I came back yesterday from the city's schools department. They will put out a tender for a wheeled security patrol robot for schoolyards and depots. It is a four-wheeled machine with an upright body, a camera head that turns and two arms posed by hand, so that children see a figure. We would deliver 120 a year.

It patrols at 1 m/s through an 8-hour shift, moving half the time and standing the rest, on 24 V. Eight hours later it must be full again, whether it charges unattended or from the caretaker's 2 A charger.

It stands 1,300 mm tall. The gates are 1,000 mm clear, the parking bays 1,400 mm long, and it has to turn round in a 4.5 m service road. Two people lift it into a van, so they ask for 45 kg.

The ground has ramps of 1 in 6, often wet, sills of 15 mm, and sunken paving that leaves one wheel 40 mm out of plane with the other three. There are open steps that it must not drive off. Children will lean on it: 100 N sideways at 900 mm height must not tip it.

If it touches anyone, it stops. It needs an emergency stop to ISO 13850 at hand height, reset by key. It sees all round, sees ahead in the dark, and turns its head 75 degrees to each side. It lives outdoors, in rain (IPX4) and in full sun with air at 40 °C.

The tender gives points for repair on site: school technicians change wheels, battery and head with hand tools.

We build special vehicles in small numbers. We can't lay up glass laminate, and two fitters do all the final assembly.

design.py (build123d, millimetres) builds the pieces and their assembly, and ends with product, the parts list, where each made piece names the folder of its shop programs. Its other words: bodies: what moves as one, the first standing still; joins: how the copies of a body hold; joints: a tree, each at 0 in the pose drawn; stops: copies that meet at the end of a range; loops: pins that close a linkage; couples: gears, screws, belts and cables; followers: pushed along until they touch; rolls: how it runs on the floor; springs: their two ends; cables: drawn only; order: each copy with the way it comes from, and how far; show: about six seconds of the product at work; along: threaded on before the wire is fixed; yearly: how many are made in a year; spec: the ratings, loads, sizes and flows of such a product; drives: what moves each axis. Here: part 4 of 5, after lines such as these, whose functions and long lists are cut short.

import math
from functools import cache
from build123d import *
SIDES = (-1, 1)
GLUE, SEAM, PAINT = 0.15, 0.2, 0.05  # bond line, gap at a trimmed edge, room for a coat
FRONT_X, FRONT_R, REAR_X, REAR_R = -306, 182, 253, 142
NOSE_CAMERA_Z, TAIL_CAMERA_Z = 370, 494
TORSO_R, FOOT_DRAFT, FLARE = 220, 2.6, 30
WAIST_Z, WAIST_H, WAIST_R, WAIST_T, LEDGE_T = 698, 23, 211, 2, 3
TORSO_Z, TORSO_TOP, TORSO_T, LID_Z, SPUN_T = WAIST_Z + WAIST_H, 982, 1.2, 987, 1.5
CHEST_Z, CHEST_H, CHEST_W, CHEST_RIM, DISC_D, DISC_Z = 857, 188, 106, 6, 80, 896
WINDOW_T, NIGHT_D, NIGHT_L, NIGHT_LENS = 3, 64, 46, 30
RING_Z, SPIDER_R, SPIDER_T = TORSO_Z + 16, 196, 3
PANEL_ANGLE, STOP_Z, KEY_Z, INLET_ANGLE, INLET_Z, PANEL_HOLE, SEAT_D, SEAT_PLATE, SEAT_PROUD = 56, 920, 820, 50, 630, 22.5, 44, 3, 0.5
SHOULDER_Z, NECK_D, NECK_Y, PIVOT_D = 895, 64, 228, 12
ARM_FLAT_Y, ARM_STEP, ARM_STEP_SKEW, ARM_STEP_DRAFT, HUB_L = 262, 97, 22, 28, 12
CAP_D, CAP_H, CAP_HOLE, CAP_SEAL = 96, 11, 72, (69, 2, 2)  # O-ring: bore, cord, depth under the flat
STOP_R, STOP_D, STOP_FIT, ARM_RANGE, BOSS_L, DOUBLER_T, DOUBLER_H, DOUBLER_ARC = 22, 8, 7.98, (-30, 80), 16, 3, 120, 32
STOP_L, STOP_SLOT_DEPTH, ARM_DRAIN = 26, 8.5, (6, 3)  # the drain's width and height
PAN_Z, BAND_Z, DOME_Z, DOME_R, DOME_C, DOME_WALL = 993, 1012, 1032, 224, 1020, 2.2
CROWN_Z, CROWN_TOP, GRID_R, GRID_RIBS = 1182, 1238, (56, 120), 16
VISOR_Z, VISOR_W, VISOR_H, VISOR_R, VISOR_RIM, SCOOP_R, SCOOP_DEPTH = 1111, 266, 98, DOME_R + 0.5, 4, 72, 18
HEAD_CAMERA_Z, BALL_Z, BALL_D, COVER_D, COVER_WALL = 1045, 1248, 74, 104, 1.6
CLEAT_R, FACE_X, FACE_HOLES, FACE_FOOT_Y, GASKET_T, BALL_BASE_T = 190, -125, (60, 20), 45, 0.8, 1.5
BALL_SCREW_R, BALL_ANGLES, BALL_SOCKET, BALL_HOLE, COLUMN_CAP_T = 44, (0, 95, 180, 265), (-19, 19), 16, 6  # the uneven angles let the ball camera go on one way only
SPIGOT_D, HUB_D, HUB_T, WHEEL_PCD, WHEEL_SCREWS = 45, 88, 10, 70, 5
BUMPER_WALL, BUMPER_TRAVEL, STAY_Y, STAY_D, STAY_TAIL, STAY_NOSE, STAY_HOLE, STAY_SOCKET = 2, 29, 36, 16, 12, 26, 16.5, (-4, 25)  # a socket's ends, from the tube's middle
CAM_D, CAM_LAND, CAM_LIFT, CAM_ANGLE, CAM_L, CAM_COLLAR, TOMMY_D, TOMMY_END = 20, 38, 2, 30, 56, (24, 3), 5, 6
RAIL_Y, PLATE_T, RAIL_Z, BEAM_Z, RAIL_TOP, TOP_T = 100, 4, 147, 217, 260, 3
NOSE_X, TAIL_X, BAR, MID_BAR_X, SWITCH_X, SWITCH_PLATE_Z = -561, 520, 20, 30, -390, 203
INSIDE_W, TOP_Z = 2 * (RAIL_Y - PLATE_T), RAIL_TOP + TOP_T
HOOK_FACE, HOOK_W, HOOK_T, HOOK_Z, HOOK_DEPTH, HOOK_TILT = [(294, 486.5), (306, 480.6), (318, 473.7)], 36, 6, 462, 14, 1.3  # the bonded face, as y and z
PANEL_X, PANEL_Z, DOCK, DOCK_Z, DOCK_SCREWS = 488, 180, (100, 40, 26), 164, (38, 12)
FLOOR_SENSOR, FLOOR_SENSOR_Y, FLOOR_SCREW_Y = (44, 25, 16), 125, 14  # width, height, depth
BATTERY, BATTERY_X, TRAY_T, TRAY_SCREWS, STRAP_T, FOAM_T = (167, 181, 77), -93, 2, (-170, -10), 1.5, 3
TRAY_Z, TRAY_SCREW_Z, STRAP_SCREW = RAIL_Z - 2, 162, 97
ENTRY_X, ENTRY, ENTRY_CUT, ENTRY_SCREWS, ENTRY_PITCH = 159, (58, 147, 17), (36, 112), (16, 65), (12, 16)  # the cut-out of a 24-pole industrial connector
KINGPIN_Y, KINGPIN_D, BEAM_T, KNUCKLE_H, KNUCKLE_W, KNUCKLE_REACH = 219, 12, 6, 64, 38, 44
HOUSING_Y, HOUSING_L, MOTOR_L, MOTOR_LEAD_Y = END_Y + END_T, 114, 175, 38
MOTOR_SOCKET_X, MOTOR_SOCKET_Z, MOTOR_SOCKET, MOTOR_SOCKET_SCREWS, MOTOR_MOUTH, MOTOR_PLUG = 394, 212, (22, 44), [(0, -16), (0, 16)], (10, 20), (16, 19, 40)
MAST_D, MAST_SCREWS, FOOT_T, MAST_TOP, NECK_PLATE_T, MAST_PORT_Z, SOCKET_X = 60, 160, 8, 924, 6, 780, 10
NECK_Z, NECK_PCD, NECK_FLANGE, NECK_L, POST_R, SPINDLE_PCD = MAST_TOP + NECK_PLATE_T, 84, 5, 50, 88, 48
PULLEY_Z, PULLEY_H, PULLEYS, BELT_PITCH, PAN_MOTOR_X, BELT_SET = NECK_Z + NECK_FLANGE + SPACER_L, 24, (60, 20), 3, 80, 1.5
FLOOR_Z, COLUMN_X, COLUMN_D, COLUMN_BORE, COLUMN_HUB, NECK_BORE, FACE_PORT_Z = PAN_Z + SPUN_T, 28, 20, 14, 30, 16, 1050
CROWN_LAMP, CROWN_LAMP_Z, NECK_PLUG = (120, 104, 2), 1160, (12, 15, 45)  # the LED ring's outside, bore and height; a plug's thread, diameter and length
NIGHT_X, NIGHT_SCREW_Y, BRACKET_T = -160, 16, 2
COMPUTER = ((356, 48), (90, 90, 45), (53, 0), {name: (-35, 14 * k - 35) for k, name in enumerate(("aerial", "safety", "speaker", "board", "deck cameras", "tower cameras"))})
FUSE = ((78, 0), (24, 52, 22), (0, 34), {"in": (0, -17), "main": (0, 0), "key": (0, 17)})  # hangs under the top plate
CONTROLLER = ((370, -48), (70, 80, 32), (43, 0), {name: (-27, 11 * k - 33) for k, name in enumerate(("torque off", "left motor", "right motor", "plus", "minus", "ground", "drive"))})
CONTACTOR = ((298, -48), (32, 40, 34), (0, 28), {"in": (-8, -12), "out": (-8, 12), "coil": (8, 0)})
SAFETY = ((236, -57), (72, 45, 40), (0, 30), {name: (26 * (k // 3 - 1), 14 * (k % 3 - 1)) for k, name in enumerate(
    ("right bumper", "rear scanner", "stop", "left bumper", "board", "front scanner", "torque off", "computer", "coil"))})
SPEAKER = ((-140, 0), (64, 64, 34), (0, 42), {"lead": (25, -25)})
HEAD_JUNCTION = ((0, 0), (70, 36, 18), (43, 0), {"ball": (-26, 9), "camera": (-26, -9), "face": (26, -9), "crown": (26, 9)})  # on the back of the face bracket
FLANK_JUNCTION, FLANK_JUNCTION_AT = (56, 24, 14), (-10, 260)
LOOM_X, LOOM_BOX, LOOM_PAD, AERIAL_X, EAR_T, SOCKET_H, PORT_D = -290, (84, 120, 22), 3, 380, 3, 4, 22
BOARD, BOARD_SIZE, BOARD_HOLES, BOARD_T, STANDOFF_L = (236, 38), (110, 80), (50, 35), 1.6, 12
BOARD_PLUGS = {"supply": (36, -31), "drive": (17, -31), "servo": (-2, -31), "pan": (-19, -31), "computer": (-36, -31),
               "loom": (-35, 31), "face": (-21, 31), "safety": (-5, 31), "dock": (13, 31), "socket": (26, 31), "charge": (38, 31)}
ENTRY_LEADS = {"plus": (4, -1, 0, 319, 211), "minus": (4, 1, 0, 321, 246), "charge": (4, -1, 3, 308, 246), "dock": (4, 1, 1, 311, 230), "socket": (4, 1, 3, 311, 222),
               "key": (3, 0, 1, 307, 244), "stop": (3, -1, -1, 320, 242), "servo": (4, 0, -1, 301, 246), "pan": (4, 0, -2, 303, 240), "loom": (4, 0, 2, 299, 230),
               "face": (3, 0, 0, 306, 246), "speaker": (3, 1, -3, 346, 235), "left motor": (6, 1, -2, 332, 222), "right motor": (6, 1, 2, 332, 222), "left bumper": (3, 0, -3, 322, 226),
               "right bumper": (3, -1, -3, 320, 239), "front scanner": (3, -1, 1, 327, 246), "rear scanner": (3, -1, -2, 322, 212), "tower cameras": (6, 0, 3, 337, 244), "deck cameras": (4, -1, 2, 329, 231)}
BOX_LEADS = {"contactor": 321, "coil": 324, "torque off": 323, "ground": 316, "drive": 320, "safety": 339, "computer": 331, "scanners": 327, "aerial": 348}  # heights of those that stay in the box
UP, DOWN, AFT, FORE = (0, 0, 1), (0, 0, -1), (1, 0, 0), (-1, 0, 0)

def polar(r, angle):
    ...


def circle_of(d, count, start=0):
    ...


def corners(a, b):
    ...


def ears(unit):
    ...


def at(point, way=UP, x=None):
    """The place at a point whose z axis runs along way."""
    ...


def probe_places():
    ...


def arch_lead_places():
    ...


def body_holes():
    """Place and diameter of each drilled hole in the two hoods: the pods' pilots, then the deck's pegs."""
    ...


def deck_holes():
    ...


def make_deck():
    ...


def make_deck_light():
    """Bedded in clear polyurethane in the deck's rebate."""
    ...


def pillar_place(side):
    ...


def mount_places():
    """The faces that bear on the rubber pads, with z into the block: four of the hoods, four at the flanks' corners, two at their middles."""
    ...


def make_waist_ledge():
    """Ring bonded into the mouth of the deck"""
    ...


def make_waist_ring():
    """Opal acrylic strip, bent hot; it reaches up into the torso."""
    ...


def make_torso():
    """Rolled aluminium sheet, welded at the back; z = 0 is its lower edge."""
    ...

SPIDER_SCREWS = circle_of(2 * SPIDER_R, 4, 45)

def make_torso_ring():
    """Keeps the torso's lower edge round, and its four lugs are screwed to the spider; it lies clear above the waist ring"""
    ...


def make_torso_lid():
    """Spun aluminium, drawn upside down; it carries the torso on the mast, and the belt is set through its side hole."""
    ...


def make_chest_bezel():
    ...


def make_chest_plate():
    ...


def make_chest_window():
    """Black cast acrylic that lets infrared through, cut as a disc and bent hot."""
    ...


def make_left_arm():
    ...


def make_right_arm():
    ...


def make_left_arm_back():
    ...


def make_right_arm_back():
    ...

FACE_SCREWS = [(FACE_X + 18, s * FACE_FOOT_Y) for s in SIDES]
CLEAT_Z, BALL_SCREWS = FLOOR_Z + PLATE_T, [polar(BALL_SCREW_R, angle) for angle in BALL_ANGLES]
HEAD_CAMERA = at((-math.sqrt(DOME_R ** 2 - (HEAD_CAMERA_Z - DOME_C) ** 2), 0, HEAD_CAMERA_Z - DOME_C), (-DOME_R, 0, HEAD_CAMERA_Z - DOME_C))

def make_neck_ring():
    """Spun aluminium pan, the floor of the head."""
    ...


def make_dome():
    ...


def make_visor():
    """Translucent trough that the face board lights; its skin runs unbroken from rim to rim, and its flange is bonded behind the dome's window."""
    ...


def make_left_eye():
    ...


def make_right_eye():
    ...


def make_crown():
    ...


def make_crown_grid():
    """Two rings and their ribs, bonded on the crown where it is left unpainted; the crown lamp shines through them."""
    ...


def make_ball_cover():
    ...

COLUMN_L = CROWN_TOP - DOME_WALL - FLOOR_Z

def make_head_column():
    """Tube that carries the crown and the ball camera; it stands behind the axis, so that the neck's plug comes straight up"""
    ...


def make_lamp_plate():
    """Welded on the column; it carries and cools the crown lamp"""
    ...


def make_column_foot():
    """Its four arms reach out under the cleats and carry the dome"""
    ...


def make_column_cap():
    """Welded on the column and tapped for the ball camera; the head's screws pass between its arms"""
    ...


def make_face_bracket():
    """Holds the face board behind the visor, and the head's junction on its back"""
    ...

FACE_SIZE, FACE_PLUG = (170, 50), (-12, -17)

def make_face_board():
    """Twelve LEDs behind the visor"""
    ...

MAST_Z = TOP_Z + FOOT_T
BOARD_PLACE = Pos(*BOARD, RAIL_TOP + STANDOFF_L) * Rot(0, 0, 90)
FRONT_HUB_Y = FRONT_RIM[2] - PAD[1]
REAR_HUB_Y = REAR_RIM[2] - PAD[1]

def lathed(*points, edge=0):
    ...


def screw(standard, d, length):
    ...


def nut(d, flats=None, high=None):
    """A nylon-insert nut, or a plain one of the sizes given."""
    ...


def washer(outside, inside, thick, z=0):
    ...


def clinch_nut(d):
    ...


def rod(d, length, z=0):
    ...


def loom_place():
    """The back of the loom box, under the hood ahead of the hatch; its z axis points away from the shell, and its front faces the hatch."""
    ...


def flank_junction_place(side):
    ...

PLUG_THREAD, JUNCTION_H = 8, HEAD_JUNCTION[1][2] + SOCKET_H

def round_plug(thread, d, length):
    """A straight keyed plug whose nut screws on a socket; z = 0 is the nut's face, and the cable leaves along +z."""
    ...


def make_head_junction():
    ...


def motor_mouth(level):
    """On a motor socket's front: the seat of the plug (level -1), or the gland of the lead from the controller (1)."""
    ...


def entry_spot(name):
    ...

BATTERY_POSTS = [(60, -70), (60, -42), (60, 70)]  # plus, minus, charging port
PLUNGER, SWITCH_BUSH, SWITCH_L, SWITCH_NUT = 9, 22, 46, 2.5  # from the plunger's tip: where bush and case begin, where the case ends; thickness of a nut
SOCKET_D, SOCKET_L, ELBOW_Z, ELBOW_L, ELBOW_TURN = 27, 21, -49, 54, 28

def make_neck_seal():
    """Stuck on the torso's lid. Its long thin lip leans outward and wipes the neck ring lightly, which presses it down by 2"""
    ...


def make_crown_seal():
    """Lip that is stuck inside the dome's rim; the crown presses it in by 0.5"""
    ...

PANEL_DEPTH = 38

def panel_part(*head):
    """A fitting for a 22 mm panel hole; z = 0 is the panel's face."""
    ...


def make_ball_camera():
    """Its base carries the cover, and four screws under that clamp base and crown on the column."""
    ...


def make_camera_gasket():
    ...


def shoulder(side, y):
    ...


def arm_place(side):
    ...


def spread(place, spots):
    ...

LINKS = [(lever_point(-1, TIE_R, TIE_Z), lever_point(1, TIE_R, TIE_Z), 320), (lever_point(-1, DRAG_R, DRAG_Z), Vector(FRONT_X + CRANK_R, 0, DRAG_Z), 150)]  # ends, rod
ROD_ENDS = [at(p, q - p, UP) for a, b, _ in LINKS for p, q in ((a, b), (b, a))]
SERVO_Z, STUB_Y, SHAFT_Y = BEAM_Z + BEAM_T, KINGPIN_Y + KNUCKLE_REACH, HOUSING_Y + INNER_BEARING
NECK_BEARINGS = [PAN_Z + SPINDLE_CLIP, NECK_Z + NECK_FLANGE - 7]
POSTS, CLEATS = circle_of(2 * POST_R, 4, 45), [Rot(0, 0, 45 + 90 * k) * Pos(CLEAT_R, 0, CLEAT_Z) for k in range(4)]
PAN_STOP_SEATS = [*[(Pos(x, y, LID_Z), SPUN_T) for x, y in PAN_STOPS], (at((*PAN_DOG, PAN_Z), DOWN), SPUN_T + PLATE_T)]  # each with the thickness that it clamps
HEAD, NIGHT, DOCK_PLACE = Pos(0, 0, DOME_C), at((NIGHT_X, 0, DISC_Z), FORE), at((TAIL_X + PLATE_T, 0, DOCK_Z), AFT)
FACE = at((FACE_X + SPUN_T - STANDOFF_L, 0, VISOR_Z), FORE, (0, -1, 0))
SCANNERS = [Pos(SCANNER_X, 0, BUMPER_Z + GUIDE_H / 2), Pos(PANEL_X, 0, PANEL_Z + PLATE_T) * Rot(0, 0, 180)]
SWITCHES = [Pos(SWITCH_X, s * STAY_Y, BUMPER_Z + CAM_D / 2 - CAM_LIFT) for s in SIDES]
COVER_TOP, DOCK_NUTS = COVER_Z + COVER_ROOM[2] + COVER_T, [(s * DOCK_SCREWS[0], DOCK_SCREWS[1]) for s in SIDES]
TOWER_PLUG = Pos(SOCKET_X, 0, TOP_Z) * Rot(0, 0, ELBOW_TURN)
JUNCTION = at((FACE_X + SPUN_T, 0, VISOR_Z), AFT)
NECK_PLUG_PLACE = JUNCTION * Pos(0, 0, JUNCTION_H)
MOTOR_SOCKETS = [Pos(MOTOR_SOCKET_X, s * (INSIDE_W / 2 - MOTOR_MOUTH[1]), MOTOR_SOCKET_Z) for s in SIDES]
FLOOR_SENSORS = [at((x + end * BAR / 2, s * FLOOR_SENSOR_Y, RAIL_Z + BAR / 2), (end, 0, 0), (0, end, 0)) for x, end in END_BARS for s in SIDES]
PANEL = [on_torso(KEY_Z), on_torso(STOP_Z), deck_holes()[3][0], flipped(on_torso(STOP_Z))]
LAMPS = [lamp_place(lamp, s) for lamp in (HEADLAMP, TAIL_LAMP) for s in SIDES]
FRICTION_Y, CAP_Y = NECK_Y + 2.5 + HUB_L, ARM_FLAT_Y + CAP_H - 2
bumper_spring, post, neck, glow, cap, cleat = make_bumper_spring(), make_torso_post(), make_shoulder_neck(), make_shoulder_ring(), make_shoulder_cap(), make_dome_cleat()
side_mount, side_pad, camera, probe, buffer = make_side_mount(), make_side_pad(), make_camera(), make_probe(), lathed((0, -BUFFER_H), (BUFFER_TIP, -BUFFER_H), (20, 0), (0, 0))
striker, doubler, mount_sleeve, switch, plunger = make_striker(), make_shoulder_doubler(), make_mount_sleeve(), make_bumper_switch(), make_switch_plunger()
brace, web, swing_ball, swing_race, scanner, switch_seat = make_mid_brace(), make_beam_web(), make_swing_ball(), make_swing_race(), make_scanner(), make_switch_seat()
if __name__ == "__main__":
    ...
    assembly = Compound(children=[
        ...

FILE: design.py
        Location() * make_deck(),  # Deck-1
        Location() * make_deck_light(),  # Deck light-1
        *[place * camera for place in (deck_holes()[0][0], deck_holes()[1][0], HEAD * HEAD_CAMERA)],  # Camera
        Pos(0, 0, WAIST_Z - LEDGE_T) * make_waist_ledge(),  # Waist ledge-1
        Pos(0, 0, WAIST_Z) * make_waist_ring(),  # Waist ring-1
        Pos(0, 0, WAIST_Z) * washer(2 * WAIST_R - 18, 2 * WAIST_R - 26, 8),  # Waist light-1

        Pos(0, 0, TORSO_Z) * make_torso(),  # Torso-1
        Pos(0, 0, RING_Z) * make_torso_ring(),  # Torso ring-1
        *[Pos(x, y, RING_Z + SPUN_T) * clinch_nut(5) for x, y in SPIDER_SCREWS],  # Spider nut
        *[at((x, y, RING_Z - SPIDER_T), DOWN) * screw("ISO7380", 5, 10) for x, y in SPIDER_SCREWS],  # Spider screw
        *[place * Pos(0, 0, -SEAT_PLATE) * switch_seat for place in PANEL[:2] + PANEL[3:]],  # Switch seat
        PANEL[0] * panel_part((28, 0), (28, 4), (22, 5), (20, 12), (0, 12)),  # Main switch-1
        *[place * panel_part((28, 0), (28, 8), (16, 8), (16, 14), (40, 16), (40, 22), (28, 27), (0, 28)) for place in PANEL[1::2]],  # Stop button
        PANEL[2] * panel_part((28, 0), (28, 3), (26, 3), (26, 9), (0, 10)),  # Charging socket-1
        *[place * Pos(0, 0, -SEAT_PLATE - 4) * nut(22, 25, 4) for place in PANEL],  # Panel nut
        *[Pos(0, 0, SHOULDER_Z - DOUBLER_H / 2) * Rot(0, 0, 90 * s - DOUBLER_ARC / 2) * doubler for s in SIDES],  # Shoulder doubler
        at((0, 0, LID_Z), DOWN) * make_torso_lid(),  # Torso lid-1
        *[Pos(x, y, LID_Z) * screw("ISO7380", 5, 12) for x, y in POSTS],  # Lid screw
        *[place * screw("ISO4762", 5, 14) for place, _ in PAN_STOP_SEATS],  # Pan stop screw
        *[place * at((0, 0, -grip), DOWN) * nut(5) for place, grip in PAN_STOP_SEATS],  # Pan stop nut
        Pos(0, 0, LID_Z) * make_neck_seal(),  # Neck seal-1
        Pos(0, 0, CHEST_Z) * make_chest_bezel(),  # Chest bezel-1
        Pos(0, 0, CHEST_Z) * make_chest_plate(),  # Chest plate-1
        Pos(0, 0, DISC_Z) * make_chest_window(),  # Chest window-1
        NIGHT * washer(NIGHT_LENS + 4, NIGHT_LENS - 6, TORSO_R + NIGHT_X - NIGHT_L, NIGHT_L),  # Lens collar-1
        *[shoulder(s, NECK_Y) * neck for s in SIDES],  # Shoulder neck
        *[shoulder(s, NECK_Y - BOSS_L) * Pos(STOP_R, 0, 0) * rod(STOP_D, STOP_L) for s in SIDES],  # Stop pin
        *[shoulder(s, y) * washer(24, 13, 2.5) for s in SIDES for y in (NECK_Y, FRICTION_Y)],  # Friction washer
        *[shoulder(s, FRICTION_Y + 2.5) * washer(24, 13, 0.5) for s in SIDES],  # Wave washer
        *[shoulder(s, FRICTION_Y + 3) * nut(12) for s in SIDES],  # Shoulder nut
        arm_place(-1) * make_left_arm(),  # Left arm-1
        arm_place(-1) * make_left_arm_back(),  # Left arm back-1
        arm_place(1) * make_right_arm(),  # Right arm-1
        arm_place(1) * make_right_arm_back(),  # Right arm back-1
        *[shoulder(s, ARM_FLAT_Y) * glow for s in SIDES],  # Shoulder ring
        *[shoulder(s, ARM_FLAT_Y - CAP_SEAL[2]) * Torus((CAP_SEAL[0] + CAP_SEAL[1]) / 2, CAP_SEAL[1] / 2) for s in SIDES],  # Shoulder seal
        *[shoulder(s, CAP_Y) * cap for s in SIDES],  # Shoulder cap
        *[shoulder(s, CAP_Y) * lathed((0, -2), (58, -2), (58, 0), (0, 0)) for s in SIDES],  # Shoulder LED

        Pos(0, 0, PAN_Z) * make_neck_ring(),  # Neck ring-1
        Pos(0, 0, FLOOR_Z) * make_column_foot(),  # Column foot-1
        *[place * screw("ISO4762", 5, 16) for place in spread(Pos(0, 0, FLOOR_Z + PLATE_T), circle_of(SPINDLE_PCD, 4, 45))],  # Head screw
        Pos(COLUMN_X, 0, FLOOR_Z) * make_head_column(),  # Head column-1
        Pos(0, 0, FLOOR_Z + COLUMN_L - COLUMN_CAP_T) * make_column_cap(),  # Column cap-1
        Pos(0, 0, FLOOR_Z + PLATE_T) * lathed((10, -12), (NECK_BORE - 1, -12), (NECK_BORE, -10), (NECK_BORE, 0), (20, 0), (20, 2), (10, 2)),  # Cable bush-1
        Pos(0, 0, CROWN_LAMP_Z - BRACKET_T) * make_lamp_plate(),  # Lamp plate-1
        Pos(0, 0, CROWN_LAMP_Z) * washer(*CROWN_LAMP),  # Crown lamp-1
        JUNCTION * make_head_junction(),  # Head junction-1
        *[place * screw("ISO7380", 4, 8) for place in spread(JUNCTION * Pos(0, 0, EAR_T), ears(HEAD_JUNCTION))],  # Junction screw
        *[place * clinch_nut(4) for place in spread(JUNCTION * at((0, 0, -SPUN_T), DOWN), ears(HEAD_JUNCTION))],  # Junction nut
        NECK_PLUG_PLACE * round_plug(*NECK_PLUG),  # Neck plug-1
        Pos(FACE_X, 0, FLOOR_Z) * make_face_bracket(),  # Face bracket-1
        *[at((x, y, PAN_Z), DOWN) * screw("ISO7380", 4, 10) for x, y in FACE_SCREWS],  # Bracket screw
        *[Pos(x, y, FLOOR_Z + SPUN_T) * nut(4) for x, y in FACE_SCREWS],  # Bracket nut
        *[place * washer(4.2, 3, STANDOFF_L) for place in spread(FACE * Pos(0, 0, -STANDOFF_L), corners(*FACE_HOLES))],  # Face standoff
        FACE * make_face_board(),  # Face board-1
        *[place * screw("ISO7380", 3, 8) for place in spread(FACE * Pos(0, 0, BOARD_T), corners(*FACE_HOLES))],  # Face screw
        HEAD * make_dome(),  # Dome-1
        *[place * cleat for place in CLEATS],  # Dome cleat
        *[place * Rot(180, 0, 0) * washer(5, 4, 8, -8) for place in CLEATS],  # Cleat insert
        *[place * Pos(0, 0, PAN_Z - CLEAT_Z) * Rot(180, 0, 0) * screw("ISO7380", 4, 12) for place in CLEATS],  # Cleat screw
        HEAD * make_visor(),  # Visor-1
        HEAD * make_left_eye(),  # Left eye-1
        HEAD * make_right_eye(),  # Right eye-1
        HEAD * make_crown_seal(),  # Crown seal-1
        HEAD * make_crown(),  # Crown-1
        HEAD * make_crown_grid(),  # Crown grid-1
        Pos(0, 0, CROWN_TOP) * make_camera_gasket(),  # Camera gasket-1
        Pos(0, 0, BALL_Z) * make_ball_camera(),  # Ball camera-1
        *[Pos(x, y, CROWN_TOP + GASKET_T + BALL_BASE_T) * screw("ISO7380", 4, 10) for x, y in BALL_SCREWS],  # Crown screw
        Pos(0, 0, BALL_Z) * make_ball_cover(),  # Ball cover-1
    ])


# ---------------------------------------------------------------- Cables

def cable(d, *corners, finish="black rubber", bodies=()):
    """A cable through its corners, each rounded at four diameters; bodies: (body, first corner on it)."""
    points, through = [Vector(p) for p in corners], []
    ways = [(b - a).normalized() for a, b in zip(points, points[1:])]
    for k, p in enumerate(points):
        body = (["frame"] + [name for name, first in bodies if first <= k])[-1]
        u, v = ways[max(k - 1, 0)], ways[min(k, len(ways) - 1)]
        lead = 4 * d * math.tan(math.radians(u.get_angle(v) / 2))
        for spot, way in [(p - u * lead, u), (p + v * lead, v)] if lead > 0.5 else [(p, u)]:
            through.append([body, [round(c, 1) for c in spot], [round(c, 3) for c in way]])
    return {"d": d, "finish": finish, "through": through}


def socket(unit, name):
    (x, y), size, _, sockets = unit
    return Vector(x + sockets[name][0], y + sockets[name][1], RAIL_TOP - size[2] - SOCKET_H if unit is FUSE else TOP_Z + size[2] + SOCKET_H)


def plug(name):
    return (BOARD_PLACE * Pos(*BOARD_PLUGS[name], BOARD_T + 7)).position


def up_to(z, point):
    return Vector(point[0], point[1], z) if isinstance(point, tuple) else Vector(point.X, point.Y, z)


def behind(place, *depths):
    return [(place * Pos(0, 0, -depth)).position for depth in depths]


def jumper(name, d, a, b, **more):
    """A lead in the box, which rises from one socket and runs level to another."""
    return cable(d, a, up_to(BOX_LEADS[name], a), up_to(BOX_LEADS[name], b), b, **more)


def entering(name, start, *rest, **more):
    """A lead from a socket in the box down through its seal, and on under the top plate; a corner that has no height keeps the lead's own."""
    (d, _, _, high, low), (x, y) = ENTRY_LEADS[name], entry_spot(name)
    rest = [(*p, low) if len(tuple(p)) == 2 else p for p in rest]
    return cable(d, start, up_to(high, start), (ENTRY_X + x, y, high), (ENTRY_X + x, y, low), *rest, **more)


def loom_front(k, reach):
    """A corner ahead of one of the eight sockets in the loom box's front, counted from the left, and that socket."""
    return [(loom_place() * Pos(-LOOM_BOX[0] / 2 - SOCKET_H - ahead, 14 * k - 49, LOOM_BOX[2] / 2)).position for ahead in (reach, 0)]


def tower_plug(pole):
    """A corner ahead of the tower plug's mouth, and the mouth: one cable in its middle."""
    lane, level = polar(5.5 * bool(pole), 72 * pole + 54)
    return [(TOWER_PLUG * Pos(ELBOW_L + ahead, lane, ELBOW_Z + level)).position for ahead in (24, 0)]


def box_cables():
    return [jumper("contactor", 4, socket(CONTACTOR, "out"), socket(CONTROLLER, "plus"), finish="red rubber"),
            jumper("coil", 3, socket(SAFETY, "coil"), socket(CONTACTOR, "coil")),
            jumper("torque off", 3, socket(SAFETY, "torque off"), socket(CONTROLLER, "torque off")),
            jumper("ground", 3, socket(CONTROLLER, "ground"), plug("supply") - Vector(0, 2, 0)),
            jumper("drive", 4, socket(CONTROLLER, "drive"), plug("drive")),
            jumper("safety", 4, plug("safety"), socket(SAFETY, "board")),
            jumper("computer", 4, plug("computer"), socket(COMPUTER, "board")),
            jumper("scanners", 3, socket(SAFETY, "computer"), socket(COMPUTER, "safety")),
            jumper("aerial", 3, socket(COMPUTER, "aerial"), Vector(AERIAL_X, 0, COVER_TOP + GLUE - 6))]


def chassis_cables():
    plus, minus, charge = (Vector(BATTERY_X + x + 7, y, TRAY_Z + BATTERY[2] + 5) for x, y in BATTERY_POSTS)
    front, rear = ((place * Pos(35, 0, 26)).position for place in SCANNERS)
    dock, horn, lane = (DOCK_PLACE * Pos(DOCK[0] / 2 + SOCKET_H, DOCK_SCREWS[1], DOCK[2] / 2)).position, socket(SPEAKER, "lead"), RAIL_TOP - 20
    fuse = {name: socket(FUSE, name) for name in FUSE[3]}
    sides = [lead for s, hand, x, place in zip(SIDES, ("left", "right"), (40, 90), MOTOR_SOCKETS) for lead in (
        entering(f"{hand} motor", socket(CONTROLLER, f"{hand} motor"), (275, s * 32), *behind(place * motor_mouth(1), -30, 0)),
        cable(6, *behind(place * motor_mouth(-1), -MOTOR_PLUG[2], -MOTOR_PLUG[2] - 12), (REAR_X, s * MOTOR_LEAD_Y, MOTOR_SOCKET_Z - MOTOR_MOUTH[0]), (REAR_X, s * MOTOR_LEAD_Y, REAR_R + 34),
              bodies=[("rear axle", 2)]),
        entering(f"{hand} bumper", socket(SAFETY, f"{hand} bumper"), (x, s * 63, lane), (-290, s * 63, lane), (-345, s * (STAY_Y + 4), 230), (SWITCH_X + 24.5, s * (STAY_Y + 4), 230)))]
    floor = [cable(3, *[(SCANNERS[k // 2] * Pos(0, -end * s * y, 26)).position for y in (35, 55)], *[(top.X, y, level) for y in (s * 88, top.Y)], top)
             for k, (end, s) in enumerate(corners(1, 1))
             for top, level in [((FLOOR_SENSORS[k] * Pos(0, BAR / 2 + SOCKET_H, FLOOR_SENSOR[2] / 2)).position, (front, rear)[k // 2].Z)]]
    trunk = [entering(name, start, (x, 78), (x, 142), (x, 142, z), (-110, 142, z), *loom_front(k, 40))
             for name, start, x, z, k in (("deck cameras", socket(COMPUTER, "deck cameras"), 140, 430, 5), ("socket", plug("socket"), 152, 442, 6), ("loom", plug("loom"), 164, 454, 7))]
    tower = [entering(name, start, *tower_plug(pole)) for pole, name, start in (
        (0, "tower cameras", socket(COMPUTER, "tower cameras")), (1, "stop", socket(SAFETY, "stop")), (2, "pan", plug("pan")), (3, "face", plug("face")), (5, "key", plug("supply") + Vector(0, 2, 0)))]
    return sides + floor + trunk + tower + [
        cable(4, plus, (15, plus.Y, plus.Z), (45, -55, 212), up_to(212, fuse["in"]), fuse["in"], finish="red rubber"),
        cable(3, fuse["key"], up_to(181, fuse["key"]), (93, 53, 181), (85, 63, 213), *tower_plug(4), finish="red rubber"),
        entering("plus", socket(CONTACTOR, "in"), tuple(fuse["main"])[:2], fuse["main"], finish="red rubber"),
        entering("minus", socket(CONTROLLER, "minus"), (70, minus.Y), (40, minus.Y, minus.Z), minus),
        entering("charge", plug("charge"), (120, charge.Y), (40, charge.Y, charge.Z), charge),
        entering("dock", plug("dock"), (205, 37), (340, 37), (430, 50, 208), (430, 112, 208), (dock.X, 112, dock.Z), dock),
        entering("servo", plug("servo"), (60, -48, lane), (-200, -48, lane), (-225, 0, SERVO_Z + 67), (FRONT_X + 30, 0, SERVO_Z + 67)),
        entering("front scanner", socket(SAFETY, "front scanner"), (50, 51, lane), (-340, 51, lane), (-380, 0, front.Z), front),
        entering("rear scanner", socket(SAFETY, "rear scanner"), (205, -24), (380, -24), (420, 0, rear.Z), rear),
        entering("speaker", socket(COMPUTER, "speaker"), (152, -78), (152, -142), (152, -142, 325), (horn.X, -125, 325), up_to(325, horn), horn)]


def tower_cables():
    """From the tower's socket up the mast: one through the neck, and six out of the mast's port; a lead links the two stop buttons."""
    def tail(pole):
        x, y = polar(7 * bool(pole), 45 * pole)
        return [(SOCKET_X + x, y, MAST_Z), (SOCKET_X + x, y, MAST_Z + 60)]

    def from_port(d, pole, y, z, reach, *rest, bodies=()):
        return cable(d, *tail(pole), (10 - z, y, MAST_PORT_Z - 60), (10 - z, y, MAST_PORT_Z + z), (reach, y, MAST_PORT_Z + z), *rest, bodies=bodies)

    return [
        cable(6, *tail(4), (-14, 0, 600), (-14, 0, 780), (0, 0, 850), (0, 0, NECK_BEARINGS[0]), (0, 0, VISOR_Z), *behind(NECK_PLUG_PLACE, -NECK_PLUG[2]), bodies=[("head", 5)]),
        from_port(4, 0, 0, 1, PAN_MOTOR_X, (PAN_MOTOR_X, 0, MAST_TOP - 90)),
        from_port(3, 7, -3, -4, 70, (70, -55, MAST_PORT_Z - 15), (-100, -55, 800), (-100, 0, 850), (-100, 0, DISC_Z), (NIGHT_X, 0, DISC_Z)),
        from_port(3, 8, 1, -5, 100, *behind(PANEL[0], 64, PANEL_DEPTH)),
        from_port(3, 1, 4.5, -2.5, 76, (90, 80, 850), *behind(PANEL[1], 64, PANEL_DEPTH)),
        cable(3, *[spot + Vector(0, 0, 6) for spot in (*behind(PANEL[1], PANEL_DEPTH, 62), Vector(165, 0, STOP_Z), *behind(PANEL[3], 62, PANEL_DEPTH))]),
        *[from_port(3, 4 - 2 * s, 4.5 * s, 2, 52, (52, 70 * s, MAST_PORT_Z + 2), (0, 150 * s, 830), (0, 150 * s, SHOULDER_Z), (0, NECK_Y * s, SHOULDER_Z), (0, (CAP_Y - 2) * s, SHOULDER_Z),
                    bodies=[(f"{hand} arm", 9)]) for s, hand in ((-1, "left"), (1, "right"))]]


def head_cables():
    """From the head's junction to its two cameras and two lamps."""
    def lead(name, *rest):
        return cable(3, *behind(JUNCTION * Pos(*HEAD_JUNCTION[3][name], JUNCTION_H), 0, -16), *rest, bodies=[("head", 0)])

    lamps, rim = (FACE * Pos(*FACE_PLUG, BOARD_T + 7)).position, CROWN_LAMP[0] / 2
    return [lead("ball", (-60, -70, 1070), (20, -70, 1070), (10, -30, 1135), (*BALL_SOCKET, 1135), (*BALL_SOCKET, CROWN_TOP + GASKET_T - 12)),  # with a loop that lets the crown be lifted
            lead("camera", (-85, -12, FACE_PORT_Z - 9), (-140, 0, FACE_PORT_Z - 9), *behind(HEAD * HEAD_CAMERA, 40, 16)),
            lead("face", (-85, lamps.Y, FACE_PORT_Z + 4), (-165, lamps.Y, FACE_PORT_Z + 4), (-165, lamps.Y, lamps.Z), lamps),
            lead("crown", *[(*polar(r, 160), CROWN_LAMP_Z + CROWN_LAMP[2]) for r in (rim + 28, rim)])]


def deck_cables():
    """From the loom box's front up through the hatch."""
    nose, tail, edge, inlet = (place for place, _ in deck_holes())
    return [cable(3, *loom_front(2, 30)[::-1], (-215, -21, 495), (-270, 0, 492), (-400, 0, 452), (-490, 0, 410), *behind(nose, 24, 16)),
            cable(3, *loom_front(0, 40)[::-1], (-120, -110, 480), (120, -110, 480), (212, -30, TAIL_CAMERA_Z - 4), (250, 0, TAIL_CAMERA_Z - 4), *behind(tail, 40, 16)),
            cable(2.5, *loom_front(1, 60)[::-1], (-110, -80, 505), (120, -80, 505), (280, 0, 512), *behind(edge, 16, -GLUE)),
            cable(2.5, *loom_front(3, 70)[::-1], (-150, 0, WAIST_Z + 4), (13 - WAIST_R, 0, WAIST_Z + 4)),
            cable(4, *loom_front(4, 90)[::-1], (-50, 75, 510), (90, 75, 540), *behind(inlet, 66, PANEL_DEPTH))]


def loom_cables():
    """From the loom box to the lamps and the flank's junction of one side, and from that to its arch lights and probes; then the other side."""
    leads = []
    for n, s in enumerate(SIDES):
        def run(d, start, via, end):
            leads.append(cable(d, *start, *[(a, s * b, c) for a, b, c in via], *end))

        def from_box(x, reach):
            return [(loom_place() * Pos(x, s * y, LOOM_BOX[2] / 2)).position for y in (LOOM_BOX[1] / 2 + SOCKET_H, reach)]

        def from_flank(k):
            return behind(flank_junction_place(s) * Pos(10 * k, 0, FLANK_JUNCTION[2]), 0, -24)

        run(3, from_box(24, 158), [(-400, 158, 384)], behind(LAMPS[n], 90, 2))
        run(3, from_box(-24, 195), [(0, 195, 465), (250, 205, 432)], behind(LAMPS[2 + n], 120, 2))
        run(4, from_box(0, 230), [(-70, 240, 450), (-10, 335, 400)], from_flank(0)[::-1])
        run(3, from_flank(-1), [(-70, 348, 385), (-200, 318, 425), (-320, 308, 415), (-440, 302, 372), (-515, 305, 300)], behind(probe_places()[n], 29, 16))
        run(3, from_flank(1), [(70, 345, 375), (250, 318, 395), (390, 308, 345), (455, 312, 280)], behind(probe_places()[2 + n], 32, 16))
        run(3, from_flank(-2), [], behind(arch_lead_places()[n], 24, -GLUE))
        run(3, from_flank(2), [(70, 392, 232)], behind(arch_lead_places()[2 + n], 24, -GLUE))
    return leads

# ---------------------------------------------------------------- Product

def made(material, finish, *names):
    return {name: {"folder": name.lower().replace(" ", "_"), "material": material, "finish": finish} for name in names}


def standard(designation, *names):
    return {name: {"bought": designation} for name in names}


def bought(designation, material, finish, grams, *names, **more):
    return {name: {"bought": designation, "material": material, "finish": finish, "grams": grams, **more} for name in names}


def copies(name, last=1, first=1):
    return [f"{name}-{k}" for k in range(first, last + 1)]


def on(n, *names, each=1):
    """The copies on the left (n = 1) or right (n = 2) of pieces that have so many a side."""
    return [copy for name in names for copy in copies(name, n * each, (n - 1) * each + 1)]


def join(how, one, *others):
    return [[other, one, how] for other in others]


def put(names, way=None, travel=60):
    names = [names] if isinstance(names, str) else names
    if isinstance(way, list):
        return {"put": names, "path": [list(move) for move in way]}
    return {"put": names, "from": list(way), "travel": travel} if way else {"put": names}


def group(name, *steps):
    return {"group": name, "steps": list(steps)}


def hinge(name, base, moves, point, axis, *limits, **more):
    return {"name": name, "type": "hinge", "on": base, "moves": moves, "at": list(point), "axis": list(axis), **({"range": list(limits)} if limits else {}), **more}


def slide(name, point, axis, travel):
    return {"name": name, "type": "slide", "on": "frame", "moves": name, "at": list(point), "axis": list(axis), "range": [0, travel]}


def outward(place):
    return tuple(place.z_axis.direction)


HANDS = [(1, -1, "left", "Left"), (2, 1, "right", "Right")]
PODS = [f"{hand} {kind} pod-1" for kind in ("headlamp", "tail lamp") for hand in ("Left", "Right")]
ARCH_LIGHTS = [f"{hand} {end} arch light-1" for end in ("front", "rear") for hand in ("Left", "Right")]
ARCH_LEDS = [name.replace("light", "LED") for name in ARCH_LIGHTS]
MOUNT_BLOCKS = [*copies("End mount", 4), *copies("Front corner mount", 2), *copies("Rear corner mount", 2), *copies("Side mount", 2), *copies("Hood block", 2)]
TABBED = [*copies("Bulkhead", 2), "Switch plate-1", "Service panel-1"]
CROSS_MEMBERS = [*TABBED, *copies("End bar", 2), "Mid bar-1", "Nose plate-1", "Tail plate-1", "Lower beam-1", "Upper beam-1", "Top plate-1"]
DECK_BLOCKS, PANEL_PARTS = ["Left deck block-1", "Right deck block-1"], ["Main switch-1", "Stop button-1", "Charging socket-1"]
PLATE_NUTS = [*copies("Board standoff", 4), *copies("Unit nut", 10), *copies("Entry nut", 4)], [*copies("Unit nut", 12, 11), *copies("Cover nut", 10)]  # from below, from above


def rings(place, k):
    return [f"{place} bearing inner-{k}", f"{place} bearing outer-{k}"]


def side_bodies(n, hand, name):
    return {f"{hand} knuckle": [*on(n, "Knuckle", "Steering lever", "Stub axle"), *on(n, "Kingpin bearing outer", "Lever screw", "Front bearing inner", each=2),
                                *on(2 * n - 1, "Bearing spacer", "Hub washer", "Hub nut"), *[c for k in ((1, 3), (2,))[n - 1] for c in on(k, "Rod end ball", "Link bolt", "Link nut")]],
            f"{hand} front wheel": [*on(n, "Front hub", "Front rim", "Front tyre"), *on(n, "Front bearing outer", each=2), *on(n, "Front wheel screw", each=WHEEL_SCREWS)],
            f"{hand} rear wheel": [*on(n, "Drive motor shaft", "Coupling", "Half shaft", "Rear hub", "Rear rim", "Rear tyre"), *on(n, "Key", "Rear bearing inner", each=2),
                                   *on(2 * n, "Bearing spacer", "Hub washer", "Hub nut"), *on(n, "Rear wheel screw", each=WHEEL_SCREWS)],
            f"{hand} arm": [f"{name} arm-1", f"{name} arm back-1", *on(n, "Shoulder ring", "Shoulder seal", "Shoulder cap", "Shoulder LED")],
            f"{hand} plunger": on(n, "Switch plunger")}


def side_joints(n, s, hand, name):
    return [hinge(f"{hand} kingpin", "frame", f"{hand} knuckle", (FRONT_X, s * KINGPIN_Y, FRONT_R), UP, -30, 30),
            hinge(f"{hand} front wheel", f"{hand} knuckle", f"{hand} front wheel", (FRONT_X, s * FRONT_HUB_Y, FRONT_R), (0, -1, 0)),
            hinge(f"{hand} rear wheel", "rear axle", f"{hand} rear wheel", (REAR_X, s * REAR_HUB_Y, REAR_R), (0, -1, 0)),
            hinge(f"{hand} shoulder", "frame", f"{hand} arm", (0, s * NECK_Y, SHOULDER_Z), (0, 1, 0), *ARM_RANGE, holds_by=[f"Friction washer-{2 * n}", f"{name} arm back-1"]),
            slide(f"{hand} plunger", (SWITCHES[n - 1] * Pos(0, 0, PLUNGER)).position, UP, CAM_LIFT)]


def side_joins(n, name):
    seats = [("Kingpin bearing inner", "Kingpin"), ("Kingpin bearing outer", "Knuckle"), ("Front bearing inner", "Stub axle"), ("Front bearing outer", "Front hub"),
             ("Rear bearing inner", "Half shaft"), ("Rear bearing outer", "Drive housing"), ("Key", "Half shaft")]
    return [*[pair for part, seat in seats for pair in join("press", f"{seat}-{n}", *on(n, part, each=2))],
            *[[f"{part}-{n}", f"{seat}-{n}", "press"] for part, seat in (("Stub axle", "Knuckle"), ("Swing bearing outer", "Swing housing"), ("Stop pin", "Shoulder neck"))],
            *[[f"{end} tyre-{n}", f"{end} rim-{n}", "press"] for end in ("Front", "Rear")], [f"Side pad-{n}", f"Rail-{n}", "glue"],
            *[[f"{part}-{n}", base, "weld"] for part, base in (("Axle end", "Axle channel-1"), ("Stay socket", "Bumper-1"), ("Shoulder neck", "Torso-1"), ("Switch seat", "Torso-1"), ("Mid brace", "Mid bar-1"))],
            *join("weld", f"Beam web-{n}", "Lower beam-1", "Upper beam-1"), [f"Spring seat-{n}", "Axle channel-1", "press"], [f"Spring seat-{n + 2}", "Top plate-1", "press"],
            *join("weld", f"Rail-{n}", *CROSS_MEMBERS, *on(n, "Striker", "Mid brace", "Beam web")), *join("weld", f"Shoulder doubler-{n}", "Torso-1", f"Shoulder neck-{n}"),
            *join("press", f"Rail-{n}", *on(n, "Tray nut", each=2)), [f"Dock nut-{n}", "Tail plate-1", "press"],
            [f"Swing bearing inner-{n}", "Swing shaft-1", "press"], [f"Bumper cap-{n}", "Bumper-1", "press"], [f"Buffer-{n}", "Axle channel-1", "glue"],
            [f"Neck bearing inner-{n}", "Neck spindle-1", "press"], [f"Neck bearing outer-{n}", "Neck housing-1", "press"],
            [f"{name} arm-1", f"{name} arm back-1", "glue"], [f"{name} eye-1", "Visor-1", "glue"], [f"Shoulder seal-{n}", f"{name} arm-1", "snap"],
            *join("glue", f"Shoulder cap-{n}", f"Shoulder ring-{n}", f"Shoulder LED-{n}"),
            [f"Bumper stay-{n}", f"Stay socket-{n}", "glue"], *join("press", "Bumper guide-1", *on(n, "Front ball bushing", "Rear ball bushing")),
            *join("glue", f"{name} flank-1", *on(n, "Front corner mount", "Rear corner mount", "Side mount", "Flank hook", "Flank junction"),
                  *[f"Ultrasonic probe-{k}" for k in (n, n + 2)], *ARCH_LIGHTS[n - 1::2])]


def side_groups(n, s, hand, name):
    """What is built on the bench for one side."""
    out, back = (0, s, 0), (0, -s, 0)
    return [group(f"{hand} drive", put(on(n, "Half shaft")), put(rings("Rear", 2 * n - 1), out, 115), put(f"Key-{2 * n - 1}", UP, 10), put(on(n, "Coupling"), back, 25),
                  put(on(n, "Drive housing"), out, 170), put(on(2 * n, "Bearing spacer"), out, 105), put(rings("Rear", 2 * n), out, 65), put(f"Key-{2 * n}", UP, 30)),
            group(f"{hand} hub", put(on(n, "Front hub")), put(rings("Front", 2 * n - 1), back, 20), put(on(2 * n - 1, "Bearing spacer"), out, 70), put(rings("Front", 2 * n), out, 30)),
            group(f"{hand} knuckle", put(on(n, "Knuckle")), put(on(n, "Stub axle"), out, 30), put(rings("Kingpin", 2 * n - 1), DOWN, 15), put(rings("Kingpin", 2 * n), UP, 15),
                  put(on(n, "Kingpin"), UP, 75), put(on(n, "Kingpin ring"), DOWN, 10), put(on(n, "Steering lever"), UP, 20), put(on(n, "Lever screw", each=2), UP, 20),
                  put(f"@{hand} hub", out, 90), put(on(2 * n - 1, "Hub washer"), out, 25), put(on(2 * n - 1, "Hub nut"), out, 25)),
            *[group(f"{hand} {end.lower()} wheel", put(on(n, f"{end} rim")), put(on(n, f"{end} tyre"), out, 160)) for end in ("Front", "Rear")],
            group(f"{hand} arm", put(f"{name} arm back-1"), put(f"{name} arm-1", out, 40)),
            group(f"{hand} cap", put(on(n, "Shoulder cap")), put(on(n, "Shoulder LED"), back, 10), put(on(n, "Shoulder ring"), back, 20), put(on(n, "Shoulder seal"), back, 10)),
            group(f"{hand} rail", put(on(n, "Rail")), put(on(n, "Tray nut", each=2), back, 10), put(on(n, "Striker"), DOWN)),
            group(f"{hand} switch", put(on(n, "Bumper switch", "Switch plunger")), put(on(n, "Switch nut"), DOWN, 25))]


def link_group(k, rod_name):
    ends = [(2 * k - 1 + i, tuple(-ROD_ENDS[2 * k - 2 + i].z_axis.direction)) for i in range(2)]
    return group(rod_name.lower(), put(f"{rod_name}-1"), *[put(on(i, *names), way, 25) for i, way in ends for names in (["Rod nut"], ["Rod end", "Rod end ball"])])


def both(steps):
    """The steps for the left side, then those for the right; steps takes the side's number, its way out and its name."""
    return [step for n, s, hand, _ in HANDS for step in steps(n, (0, s, 0), hand)]


def tower_groups():
    """Mast, neck, torso, arms and head are built and tried on the bench as one tower."""
    return [
        group("neck", put("Neck housing-1"), put(rings("Neck", 1), DOWN), put(rings("Neck", 2), UP)),
        group("spindle", put("Neck spindle-1"), put("Head pulley-1", DOWN, 100), put("Head set screw-1", (0, 1, 0), 20), put("Shaft ring-1", DOWN, 70)),
        group("pan bearing", put("@neck"), put("@spindle", UP, 70), put("Circlip-1", DOWN, 15)),
        group("night camera", put("Camera bracket-1"), put("Night camera-1", FORE), put(copies("Camera screw", 2), AFT)),
        group("torso ring", put("Torso ring-1"), put(copies("Spider nut", 4), UP, 10)),
        group("torso", put("Torso-1"), put("Torso lid-1", UP), *both(lambda n, out, hand: [put(on(n, "Shoulder doubler"), [Vector(out) * -40, (0, 0, -250)]), put(on(n, "Shoulder neck"), out)]),
              put(copies("Switch seat", 2), outward(PANEL[0])), put("Switch seat-3", outward(PANEL[3])), put("@torso ring", DOWN), *both(lambda n, out, hand: [put(on(n, "Stop pin"), out)]),
              put(PANEL_PARTS[:2], outward(PANEL[0])), put(copies("Panel nut", 2), [Vector(outward(PANEL[0])) * -45, (0, 0, -220)]),
              put("Stop button-2", outward(PANEL[3])), put("Panel nut-4", [Vector(outward(PANEL[3])) * -45, (0, 0, -220)]),
              put("Lens collar-1", FORE), *[put(f"Chest {part}-1", FORE) for part in ("bezel", "plate", "window")], put("Neck seal-1", UP),
              put(copies("Pan stop screw", 2), UP), put(copies("Pan stop nut", 2), DOWN, 280)),
        *[group(f"cleat {k}", put(f"Dome cleat-{k}"), put(f"Cleat insert-{k}", DOWN, 20)) for k in range(1, 5)],
        group("visor", put("Visor-1"), put(["Left eye-1", "Right eye-1"], FORE)),
        group("dome", put("Dome-1"), put("Crown seal-1", DOWN, 170), put("@visor", [(40, 0, 0), (0, 0, -160)]), put("Camera-3", outward(HEAD_CAMERA), 30), *[put(f"@cleat {k}", DOWN) for k in range(1, 5)]),
        group("face", put("Face bracket-1"), put(copies("Face standoff", 4), AFT, 20), put(copies("Junction nut", 2), FORE, 20), put("Face board-1", FORE, 20),
              put(copies("Face screw", 4), FORE, 20), put("Head junction-1", AFT), put(copies("Junction screw", 2), AFT)),
        group("column", put("Column foot-1"), put("Head column-1", UP), put("Lamp plate-1", UP, 90), put("Column cap-1", UP), put("Crown lamp-1", UP, 90)),
        group("head", put("Neck ring-1"), put("@column", UP), put("@face", UP), put(copies("Bracket screw", 2), DOWN), put(copies("Bracket nut", 2), UP),
              put("Pan stop screw-3", DOWN), put("Pan stop nut-3", UP), put("@dome", UP, 260), put(copies("Cleat screw", 4), DOWN)),
        group("crown", put("Crown-1"), put("Crown grid-1", UP)),
        group("tower", put("Mast foot-1"), put("Mast-1", UP), put("Torso spider-1", UP, 220), put("Neck plate-1", UP), put("Mast grommet-1", AFT), put("Tower socket-1", DOWN),
              put(copies("Flange screw", 4), DOWN), put(copies("Mast screw", 4), UP),
              put("@pan bearing", UP), put(copies("Neck screw", 4), UP, 70), put(["Pan motor-1", "Pan motor shaft-1"], DOWN), put(copies("Pan motor washer", 4), UP), put(copies("Pan motor screw", 4), UP),
              put("Motor pulley-1", UP), put("Motor set screw-1", AFT, 20), {"put": ["Pan belt-1"], "in_place": "wound"},
              put(copies("Torso post", 4), UP), put("@night camera", FORE, 100), put(copies("Post screw", 4), DOWN, 30), put("@torso", UP, 300), put(copies("Lid screw", 4), UP),
              put(copies("Spider screw", 4), DOWN, 30),
              *both(lambda n, out, hand: [put(name, out) for name in (f"Friction washer-{2 * n - 1}", f"@{hand} arm", f"Friction washer-{2 * n}", f"Wave washer-{n}", f"Shoulder nut-{n}", f"@{hand} cap")]),
              put("@head", UP), put(copies("Head screw", 4), UP, 260), put("Cable bush-1", [(0, 0, 40), (0, 90, 0), (0, 0, 220)]), put("Neck plug-1", [(15, 0, 0), (0, 90, 0), (0, 0, 150)]),
              put("@crown", UP), put("Camera gasket-1", UP), put("Ball camera-1", UP), put(copies("Crown screw", 4), UP), put("Ball cover-1", UP, 70))]


def shell_groups():
    """Lamps, lights, probes and blocks are fitted to the four shells on the bench."""
    places = mount_places() + [pillar_place(s) for s in SIDES]

    def lamps(first):
        return [step for k in (first, first + 1) for step in (put(PODS[k - 1], outward(body_holes()[k - 1][0])), put(f"@lamp {k}", outward(LAMPS[k - 1])))]

    return [
        *[group(f"lamp {k}", put(f"Lamp bezel-{k}"), put(f"Lamp LED-{k}", outward(place), 20), put(f"Lamp lens-{k}", outward(place), 20)) for k, place in enumerate(LAMPS, 1)],
        *[group(f"mount {k}", put(block), put(f"Mount insert-{k}", tuple(-place.z_axis.direction), 20)) for k, (block, place) in enumerate(zip(MOUNT_BLOCKS, places), 1)],
        group("body", put("Body-1"), put("Scanner window-1", [(60, 0, 0), (0, 0, -120)]), put("Loom pad-1", DOWN, 340), put("Loom box-1", DOWN, 340), put(DECK_BLOCKS, UP, 20),
              put(copies("Hood tongue", 4), DOWN), *[put(f"@mount {k}", way) for k, way in ((1, AFT), (2, AFT), (11, DOWN), (12, DOWN))], *lamps(1)),
        group("tail hood", put("Tail hood-1"), put("Tail window-1", [(-60, 0, 0), (0, 0, -120)]), put(copies("Hood tongue", 6, 5), DOWN), put("@mount 3", FORE), put("@mount 4", FORE), *lamps(3)),
        *[group(f"{hand} flank", put(f"{name} flank-1"), put(ARCH_LEDS[n - 1::2], (0, s, 0)), put(ARCH_LIGHTS[n - 1::2], (0, s, 0)), put(on(n, "Flank hook", "Flank junction"), (0, -s, 0), 160),
                *[put(f"@mount {k}", [places[k - 1].x_axis.direction * -10, (0, 0, -80)]) for k in (4 + n, 6 + n, 8 + n)],
                *[put(f"Ultrasonic probe-{k}", outward(probe_places()[k - 1]), 30) for k in (n, n + 2)]) for n, s, hand, name in HANDS]]


def fasten(*mounts):
    """Sleeves, washers and screws of mounts that face one way."""
    way = tuple(-mount_places()[mounts[0] - 1].z_axis.direction)
    return [put([f"Mount {part}-{k}" for k in mounts], way) for part in ("sleeve", "washer", "screw")]


def order_of_assembly():
    return [
        *[step for hand in HANDS for step in side_groups(*hand)], link_group(1, "Tie rod"), link_group(2, "Drag link"),
        group("top plate", put("Top plate-1"), put(PLATE_NUTS[0], DOWN, 20), put(PLATE_NUTS[1], UP, 20)), group("tail plate", put("Tail plate-1"), put(copies("Dock nut", 2), FORE, 10)),
        put("@left rail"), put(TABBED, (0, 1, 0), 20), put("@right rail", (0, 1, 0)), put([*copies("End bar", 2), "Mid bar-1"], DOWN),
        *both(lambda n, out, hand: [put(on(n, "Mid brace", "Beam web"), out, 20)]),
        put("Nose plate-1", FORE), put("@tail plate", AFT), put("Lower beam-1", DOWN), put("Upper beam-1", UP), put("@top plate", UP),
        group("rear axle", put("Axle channel-1"), *both(lambda n, out, hand: [put(on(n, "Axle end"), out)]),
              *[step for n, way, back in ((1, FORE, AFT), (2, AFT, FORE)) for step in (
                  put(on(n, "Swing housing"), way), put(on(n, "Swing housing screw", each=3), way), put(on(n, "Swing housing nut", each=3), [Vector(back) * 12, (0, 0, -70)]), put(rings("Swing", n), way))],
              *both(lambda n, out, hand: [put(on(n, "Drive motor", "Drive motor shaft"), [Vector(out) * -36, (0, 0, -90)]), put(f"@{hand} drive", out), put(on(n, "Drive screw", each=4), out, 190),
                                          put(on(n, "Rear hub"), out), put(on(2 * n, "Hub washer"), out, 25), put(on(2 * n, "Hub nut"), out, 25)]),
              put("Swing shaft-1", AFT, 120), put("Swing ring-1", FORE), put([*copies("Buffer", 2), *copies("Spring seat", 2), *copies("Motor grommet", 2)], UP), put(copies("Axle spring", 2), UP)),
        put(copies("Spring seat", 4, 3), DOWN, 140), put("@rear axle", DOWN, 160), put("Swing screw-1", FORE, 30), put("Swing screw-2", AFT, 30),
        put(copies("Lock screw", 2), UP, 30), put(copies("Lock nut", 2), DOWN),
        *both(lambda n, out, hand: [put(f"@{hand} knuckle", out), put(on(n, "Kingpin shim"), FORE, 30)]), put(copies("Kingpin screw", 2), UP), put(copies("Kingpin screw", 4, 3), DOWN),
        put(["Steering servo-1", "Steering horn-1"], UP), put(copies("Servo screw", 4), UP, 100), put("Steering crank-1", [(0, 0, -10), (62, 0, 0), (0, 0, -80)]), put(copies("Crank screw", 4), DOWN, 90),
        put("@tie rod", [(0, 0, -3), (0, 500, 0)]), put("@drag link", [(0, 0, 3), (0, -300, 0)]),
        put(copies("Link bolt", 2), DOWN), put(copies("Link nut", 2), UP), put(copies("Link bolt", 4, 3), UP), put(copies("Link nut", 4, 3), DOWN),
        *both(lambda n, out, hand: [step for end in ("Front", "Rear") for step in (put(f"@{hand} {end.lower()} wheel", out, 160), put(on(n, f"{end} wheel screw", each=WHEEL_SCREWS), out))]),
        group("guide", put("Bumper guide-1"), put(copies("Front ball bushing", 2), FORE, 40), put(copies("Rear ball bushing", 2), AFT, 40)),
        put("@guide", UP), put([*copies("Guide screw", 2), "Bumper buffer-1"], FORE), put(copies("Bumper spring", 2), UP), put(copies("Stay washer", 2), UP),
        *[step for k, place in enumerate(FLOOR_SENSORS, 1) for step in (put(f"Floor sensor-{k}", outward(place)), put(on(k, "Floor sensor screw", each=2), tuple(-place.z_axis.direction), 35))],
        put(copies("Motor socket", 2), DOWN, 100), *both(lambda n, out, hand: [put(on(n, "Motor socket screw", each=2), out, 20)]), put(copies("Motor plug", 2), [(-12, 0, 0), (0, 0, -90)]),
        *both(lambda n, out, hand: [put(f"@{hand} switch", UP)]), put(copies("Switch nut", 4, 3), DOWN),
        put(copies("Laser scanner", 2), UP, 90), put([*copies("Scanner screw", 2), *copies("Rear scanner screw", 2)], DOWN), put("Dock contact-1", AFT), put(copies("Dock screw", 2), AFT),
        put(["Computer-1", "Motor controller-1", "Contactor-1", "Safety controller-1", "Speaker-1", "Cable entry-1"], UP), put([*copies("Unit screw", 10), *copies("Entry screw", 4)], UP),
        put("Power board-1", UP), put(copies("Board screw", 4), UP), put("Main fuse-1", DOWN, 130), put(copies("Unit screw", 12, 11), DOWN, 130),
        group("drip cover", put("Drip cover-1"), put(["Aerial-1", "Box vent-1"], UP)), put("Cover gasket-1", UP), put("@drip cover", UP, 120), put(copies("Cover screw", 10), UP, 20),
        *shell_groups(), put("@body", UP, 300), put(copies("Mount pad", 2), DOWN), *fasten(1, 2), put(copies("Pillar washer", 2), FORE, 20), put(copies("Pillar screw", 2), FORE, 20),
        group("bumper", put("Bumper-1"), put(copies("Stay socket", 2), AFT), put(copies("Bumper stay", 2), AFT), *both(lambda n, out, hand: [put(on(n, "Bumper cap"), out, 80)])),
        put(copies("Stay cam", 2), DOWN), put("@bumper", FORE, 200),  # each cam is held behind the guide and turned, which draws its stay in against the spring
        group("deck", put("Deck-1"), put("Deck light-1", UP, 380), *[put(f"Camera-{k}", outward(place), 30) for k, (place, _) in enumerate(deck_holes()[:2], 1)],
              put("Charging socket-1", outward(PANEL[2])), put("Panel nut-3", [Vector(outward(PANEL[2])) * -70, (0, 0, 100)]), put("Waist ledge-1", DOWN, 40), put(["Waist ring-1", "Waist light-1"], UP)),
        put("@deck", UP, 300),
        *tower_groups(), put("@tower", UP, 480), put(copies("Mast washer", 4), DOWN, 130), put(copies("Mast nut", 4), DOWN, 130), put("Tower plug-1", [(0, 0, -24), (60, 0, 0), (0, 0, -100)]),
        group("battery", put("Belly tray-1"), put("Battery-1", UP), put("Battery pad-1", UP), put("Battery strap-1", UP, 100), put(copies("Strap screw", 2), DOWN), put(copies("Strap nut", 2), UP)),
        put(copies("Side pad", 2), DOWN), put("@battery", DOWN, 120), *both(lambda n, out, hand: [put(on(n, "Tray screw", each=2), out, 20)]),
        put("@tail hood", [(16, 0, -4), (300, 0, 60)]), put(copies("Mount pad", 4, 3), DOWN), *fasten(3, 4),
        put(copies("Mount pad", 10, 5), UP, 20), *both(lambda n, out, hand: [put(f"@{hand} flank", [(0, 0, HOOK_DEPTH + 2), Vector(out) * 200]), *fasten(4 + n, 6 + n, 8 + n)])]


GREY, BLACK, CYAN, STEEL, ALLOY = "#666a75 paint", "black plastic", "#19dcee plastic", "steel C45", "aluminium 6061-T6"
SHEET, STAINLESS = "aluminium 5052-H32", "stainless steel 304"
LIMIT_SWITCH = "sealed limit switch with panel roller plunger M12x1, 24 V 2 A, two positive-opening contacts; trips at 1, overtravel 5.5"
DRIVE_MOTOR = "geared DC motor 24 V 120 W 30:1, IP65, with 0.6 N m spring brake, encoder and a short lead"
SERVO = "servo actuator 24 V 30 W 10 N m, IP65, with overload clutch at 20 N m, absolute encoder on the output, RS-485"

product = {
    "name": "Wheeled security patrol robot",
    "yearly": 120,
    "pieces": {
        **made("ABS", GREY, "Body", "Tail hood", "Left flank", "Right flank", "Deck", "Left arm", "Right arm"),
        **made("PC", GREY, "Crown"),
        **made("PC", "#6a6cf0 plastic", *[name[:-2] for name in ARCH_LIGHTS]),
        **made("PC", BLACK, "Dome"),
        **made("PC", "clear", "Ball cover"),
        **made("PETG", GREY, "Left arm back", "Right arm back"),
        **made("PA12", GREY, *[pod[:-2] for pod in PODS]),
        **made("ASA", BLACK, "End mount", "Front corner mount", "Rear corner mount", "Side mount", "Hood block", "Flank hook", "Hood tongue", "Dome cleat", "Left deck block", "Right deck block"),
        **made("resin", "#8b8e96 paint", "Chest plate"),
        **made("resin", "#c9ccd2 paint", "Chest bezel"),
        **made("acrylic", "#15161a plastic", "Chest window"),
        **made("PA12", "#0c9fb4 plastic", "Visor"),
        **made("PETG", CYAN, "Crown grid"),
        **made("resin", "#5ff6ff plastic", "Left eye", "Right eye"),
        **made("acrylic", CYAN, "Lamp lens", "Shoulder ring"),
        **made("acrylic", BLACK, "Shoulder cap"),
        **made("acrylic", "white plastic", "Waist ring"),
        **made("ABS", BLACK, "Waist ledge", "Drip cover"),
        **made("acetal (POM)", BLACK, "Spring seat"),
        **made(SHEET, GREY, "Torso", "Torso lid", "Torso ring", "Shoulder doubler", "Switch seat", "Neck ring"),
        **made(ALLOY, GREY, "Shoulder neck"),
        **made(SHEET, "aluminium", "Rail", "Striker", "Nose plate", "Switch plate", "Bulkhead", "Tail plate", "Service panel", "Top plate", "Upper beam", "Lower beam", "Axle channel", "Axle end",
               "Mid brace", "Beam web", "Belly tray", "Battery strap", "Mast foot", "Torso spider", "Neck plate", "Camera bracket", "Column foot", "Column cap", "Lamp plate", "Face bracket"),
        **made(ALLOY, "aluminium", "End bar", "Mid bar", "Mast", "Head column", "Knuckle", "Front hub", "Rear hub", "Drive housing", "Swing housing", "Swing shaft", "Shaft ring",
               "Bearing spacer", "Neck housing", "Neck spindle", "Torso post", "Mount sleeve", "Swing ring", "Stay cam", "Bumper guide"),
        **made(ALLOY, "polished aluminium", "Lamp bezel"),
        **made("aluminium A356", "chrome", "Front rim", "Rear rim"),
        **made(STEEL, "zinc steel", "Kingpin", "Kingpin ring", "Stub axle", "Half shaft", "Coupling"),
        **made("structural steel S355", "zinc steel", "Steering lever", "Steering crank"),
        **made(STAINLESS, "polished stainless steel", "Bumper", "Stay socket"),
        **made("stainless steel 420", "polished stainless steel", "Bumper stay"),
        **made(STAINLESS, "steel", "Axle spring", "Bumper spring"),
        **made("FR4", "green plastic", "Power board", "Face board"),
        **standard("ISO4762 M3x12", "Pan motor screw"),
        **standard("ISO4762 M4x12", "Servo screw", "Crank screw", "Neck screw", "Rear scanner screw", "Motor socket screw"),
        **standard("ISO4762 M4x25", "Entry screw"),
        **standard("ISO4762 M4x30", "Floor sensor screw"),
        **standard("ISO4762 M4x35", "Scanner screw", "Dock screw"),
        **standard("ISO4762 M5x14", "Lever screw", "Pan stop screw"),
        **standard("ISO4762 M5x16", "Swing housing screw", "Post screw", "Head screw"),
        **standard("ISO4762 M5x25", "Drive screw"),
        **standard("ISO4762 M6x16", "Pillar screw"),
        **standard("ISO4762 M6x20", "Guide screw"),
        **standard("ISO4762 M6x25", "Front wheel screw", "Rear wheel screw"),
        **standard("ISO4762 M6x35", "Mount screw"),
        **standard("ISO4762 M8x20", "Kingpin screw", "Lock screw"),
        **standard("ISO4762 M8x25", "Mast screw"),
        **standard("ISO4762 M8x30", "Link bolt"),
        **standard("ISO4762 M10x25", "Swing screw"),
        **standard("ISO7380 M3x8", "Board screw", "Face screw", "Camera screw", "Flange screw"),
        **standard("ISO7380 M4x8", "Cover screw", "Junction screw"),
        **standard("ISO7380 M4x10", "Unit screw", "Strap screw", "Crown screw", "Bracket screw"),
        **standard("ISO7380 M4x12", "Cleat screw"),
        **standard("ISO7380 M5x10", "Tray screw", "Spider screw"),
        **standard("ISO7380 M5x12", "Lid screw"),
        **standard("ISO4026 M4x8", "Head set screw"),
        **standard("ISO4026 M4x5", "Motor set screw"),
        **standard("ISO10511 M4", "Strap nut", "Bracket nut"),
        **standard("ISO7040 M5", "Swing housing nut", "Pan stop nut"),
        **standard("ISO7040 M8", "Link nut", "Mast nut", "Lock nut"),
        **standard("ISO7040 M12", "Hub nut", "Shoulder nut"),
        **standard("ISO4035 M8", "Rod nut"),
        **standard("CLINCH M4", "Unit nut", "Cover nut", "Entry nut", "Dock nut", "Junction nut"),
        **standard("CLINCH M5", "Tray nut", "Spider nut"),
        **standard("ISO7089 M8", "Mast washer"),
        **standard("ISO7089 M12", "Hub washer"),
        **standard("NYLON M12", "Friction washer"),
        **standard("DIN137 M12", "Wave washer"),
        **standard(f"ISO2338 {STOP_D}x{STOP_L}", "Stop pin"),
        **standard("ORING 69x2", "Shoulder seal"),
        **standard(f"ROD M8x{LINKS[0][2]}", "Tie rod"),
        **standard(f"ROD M8x{LINKS[1][2]}", "Drag link"),
        **standard("INSERT M6x12", "Mount insert"),
        **standard("INSERT M4x8", "Cleat insert"),
        **standard("STANDOFF M3x12", "Board standoff", "Face standoff"),
        **standard("FOOT 20x10", "Buffer"),
        **standard("BEARING 6001", "Kingpin bearing inner", "Kingpin bearing outer"),
        **standard("BEARING 6003", "Front bearing inner", "Front bearing outer", "Rear bearing inner", "Rear bearing outer"),
        **standard("BEARING 6805", "Neck bearing inner", "Neck bearing outer"),
        **bought("spherical plain bearing GE 20 UK-2RS, 20 x 35 x 16", "steel", "steel", 31, "Swing bearing inner", "Swing bearing outer"),
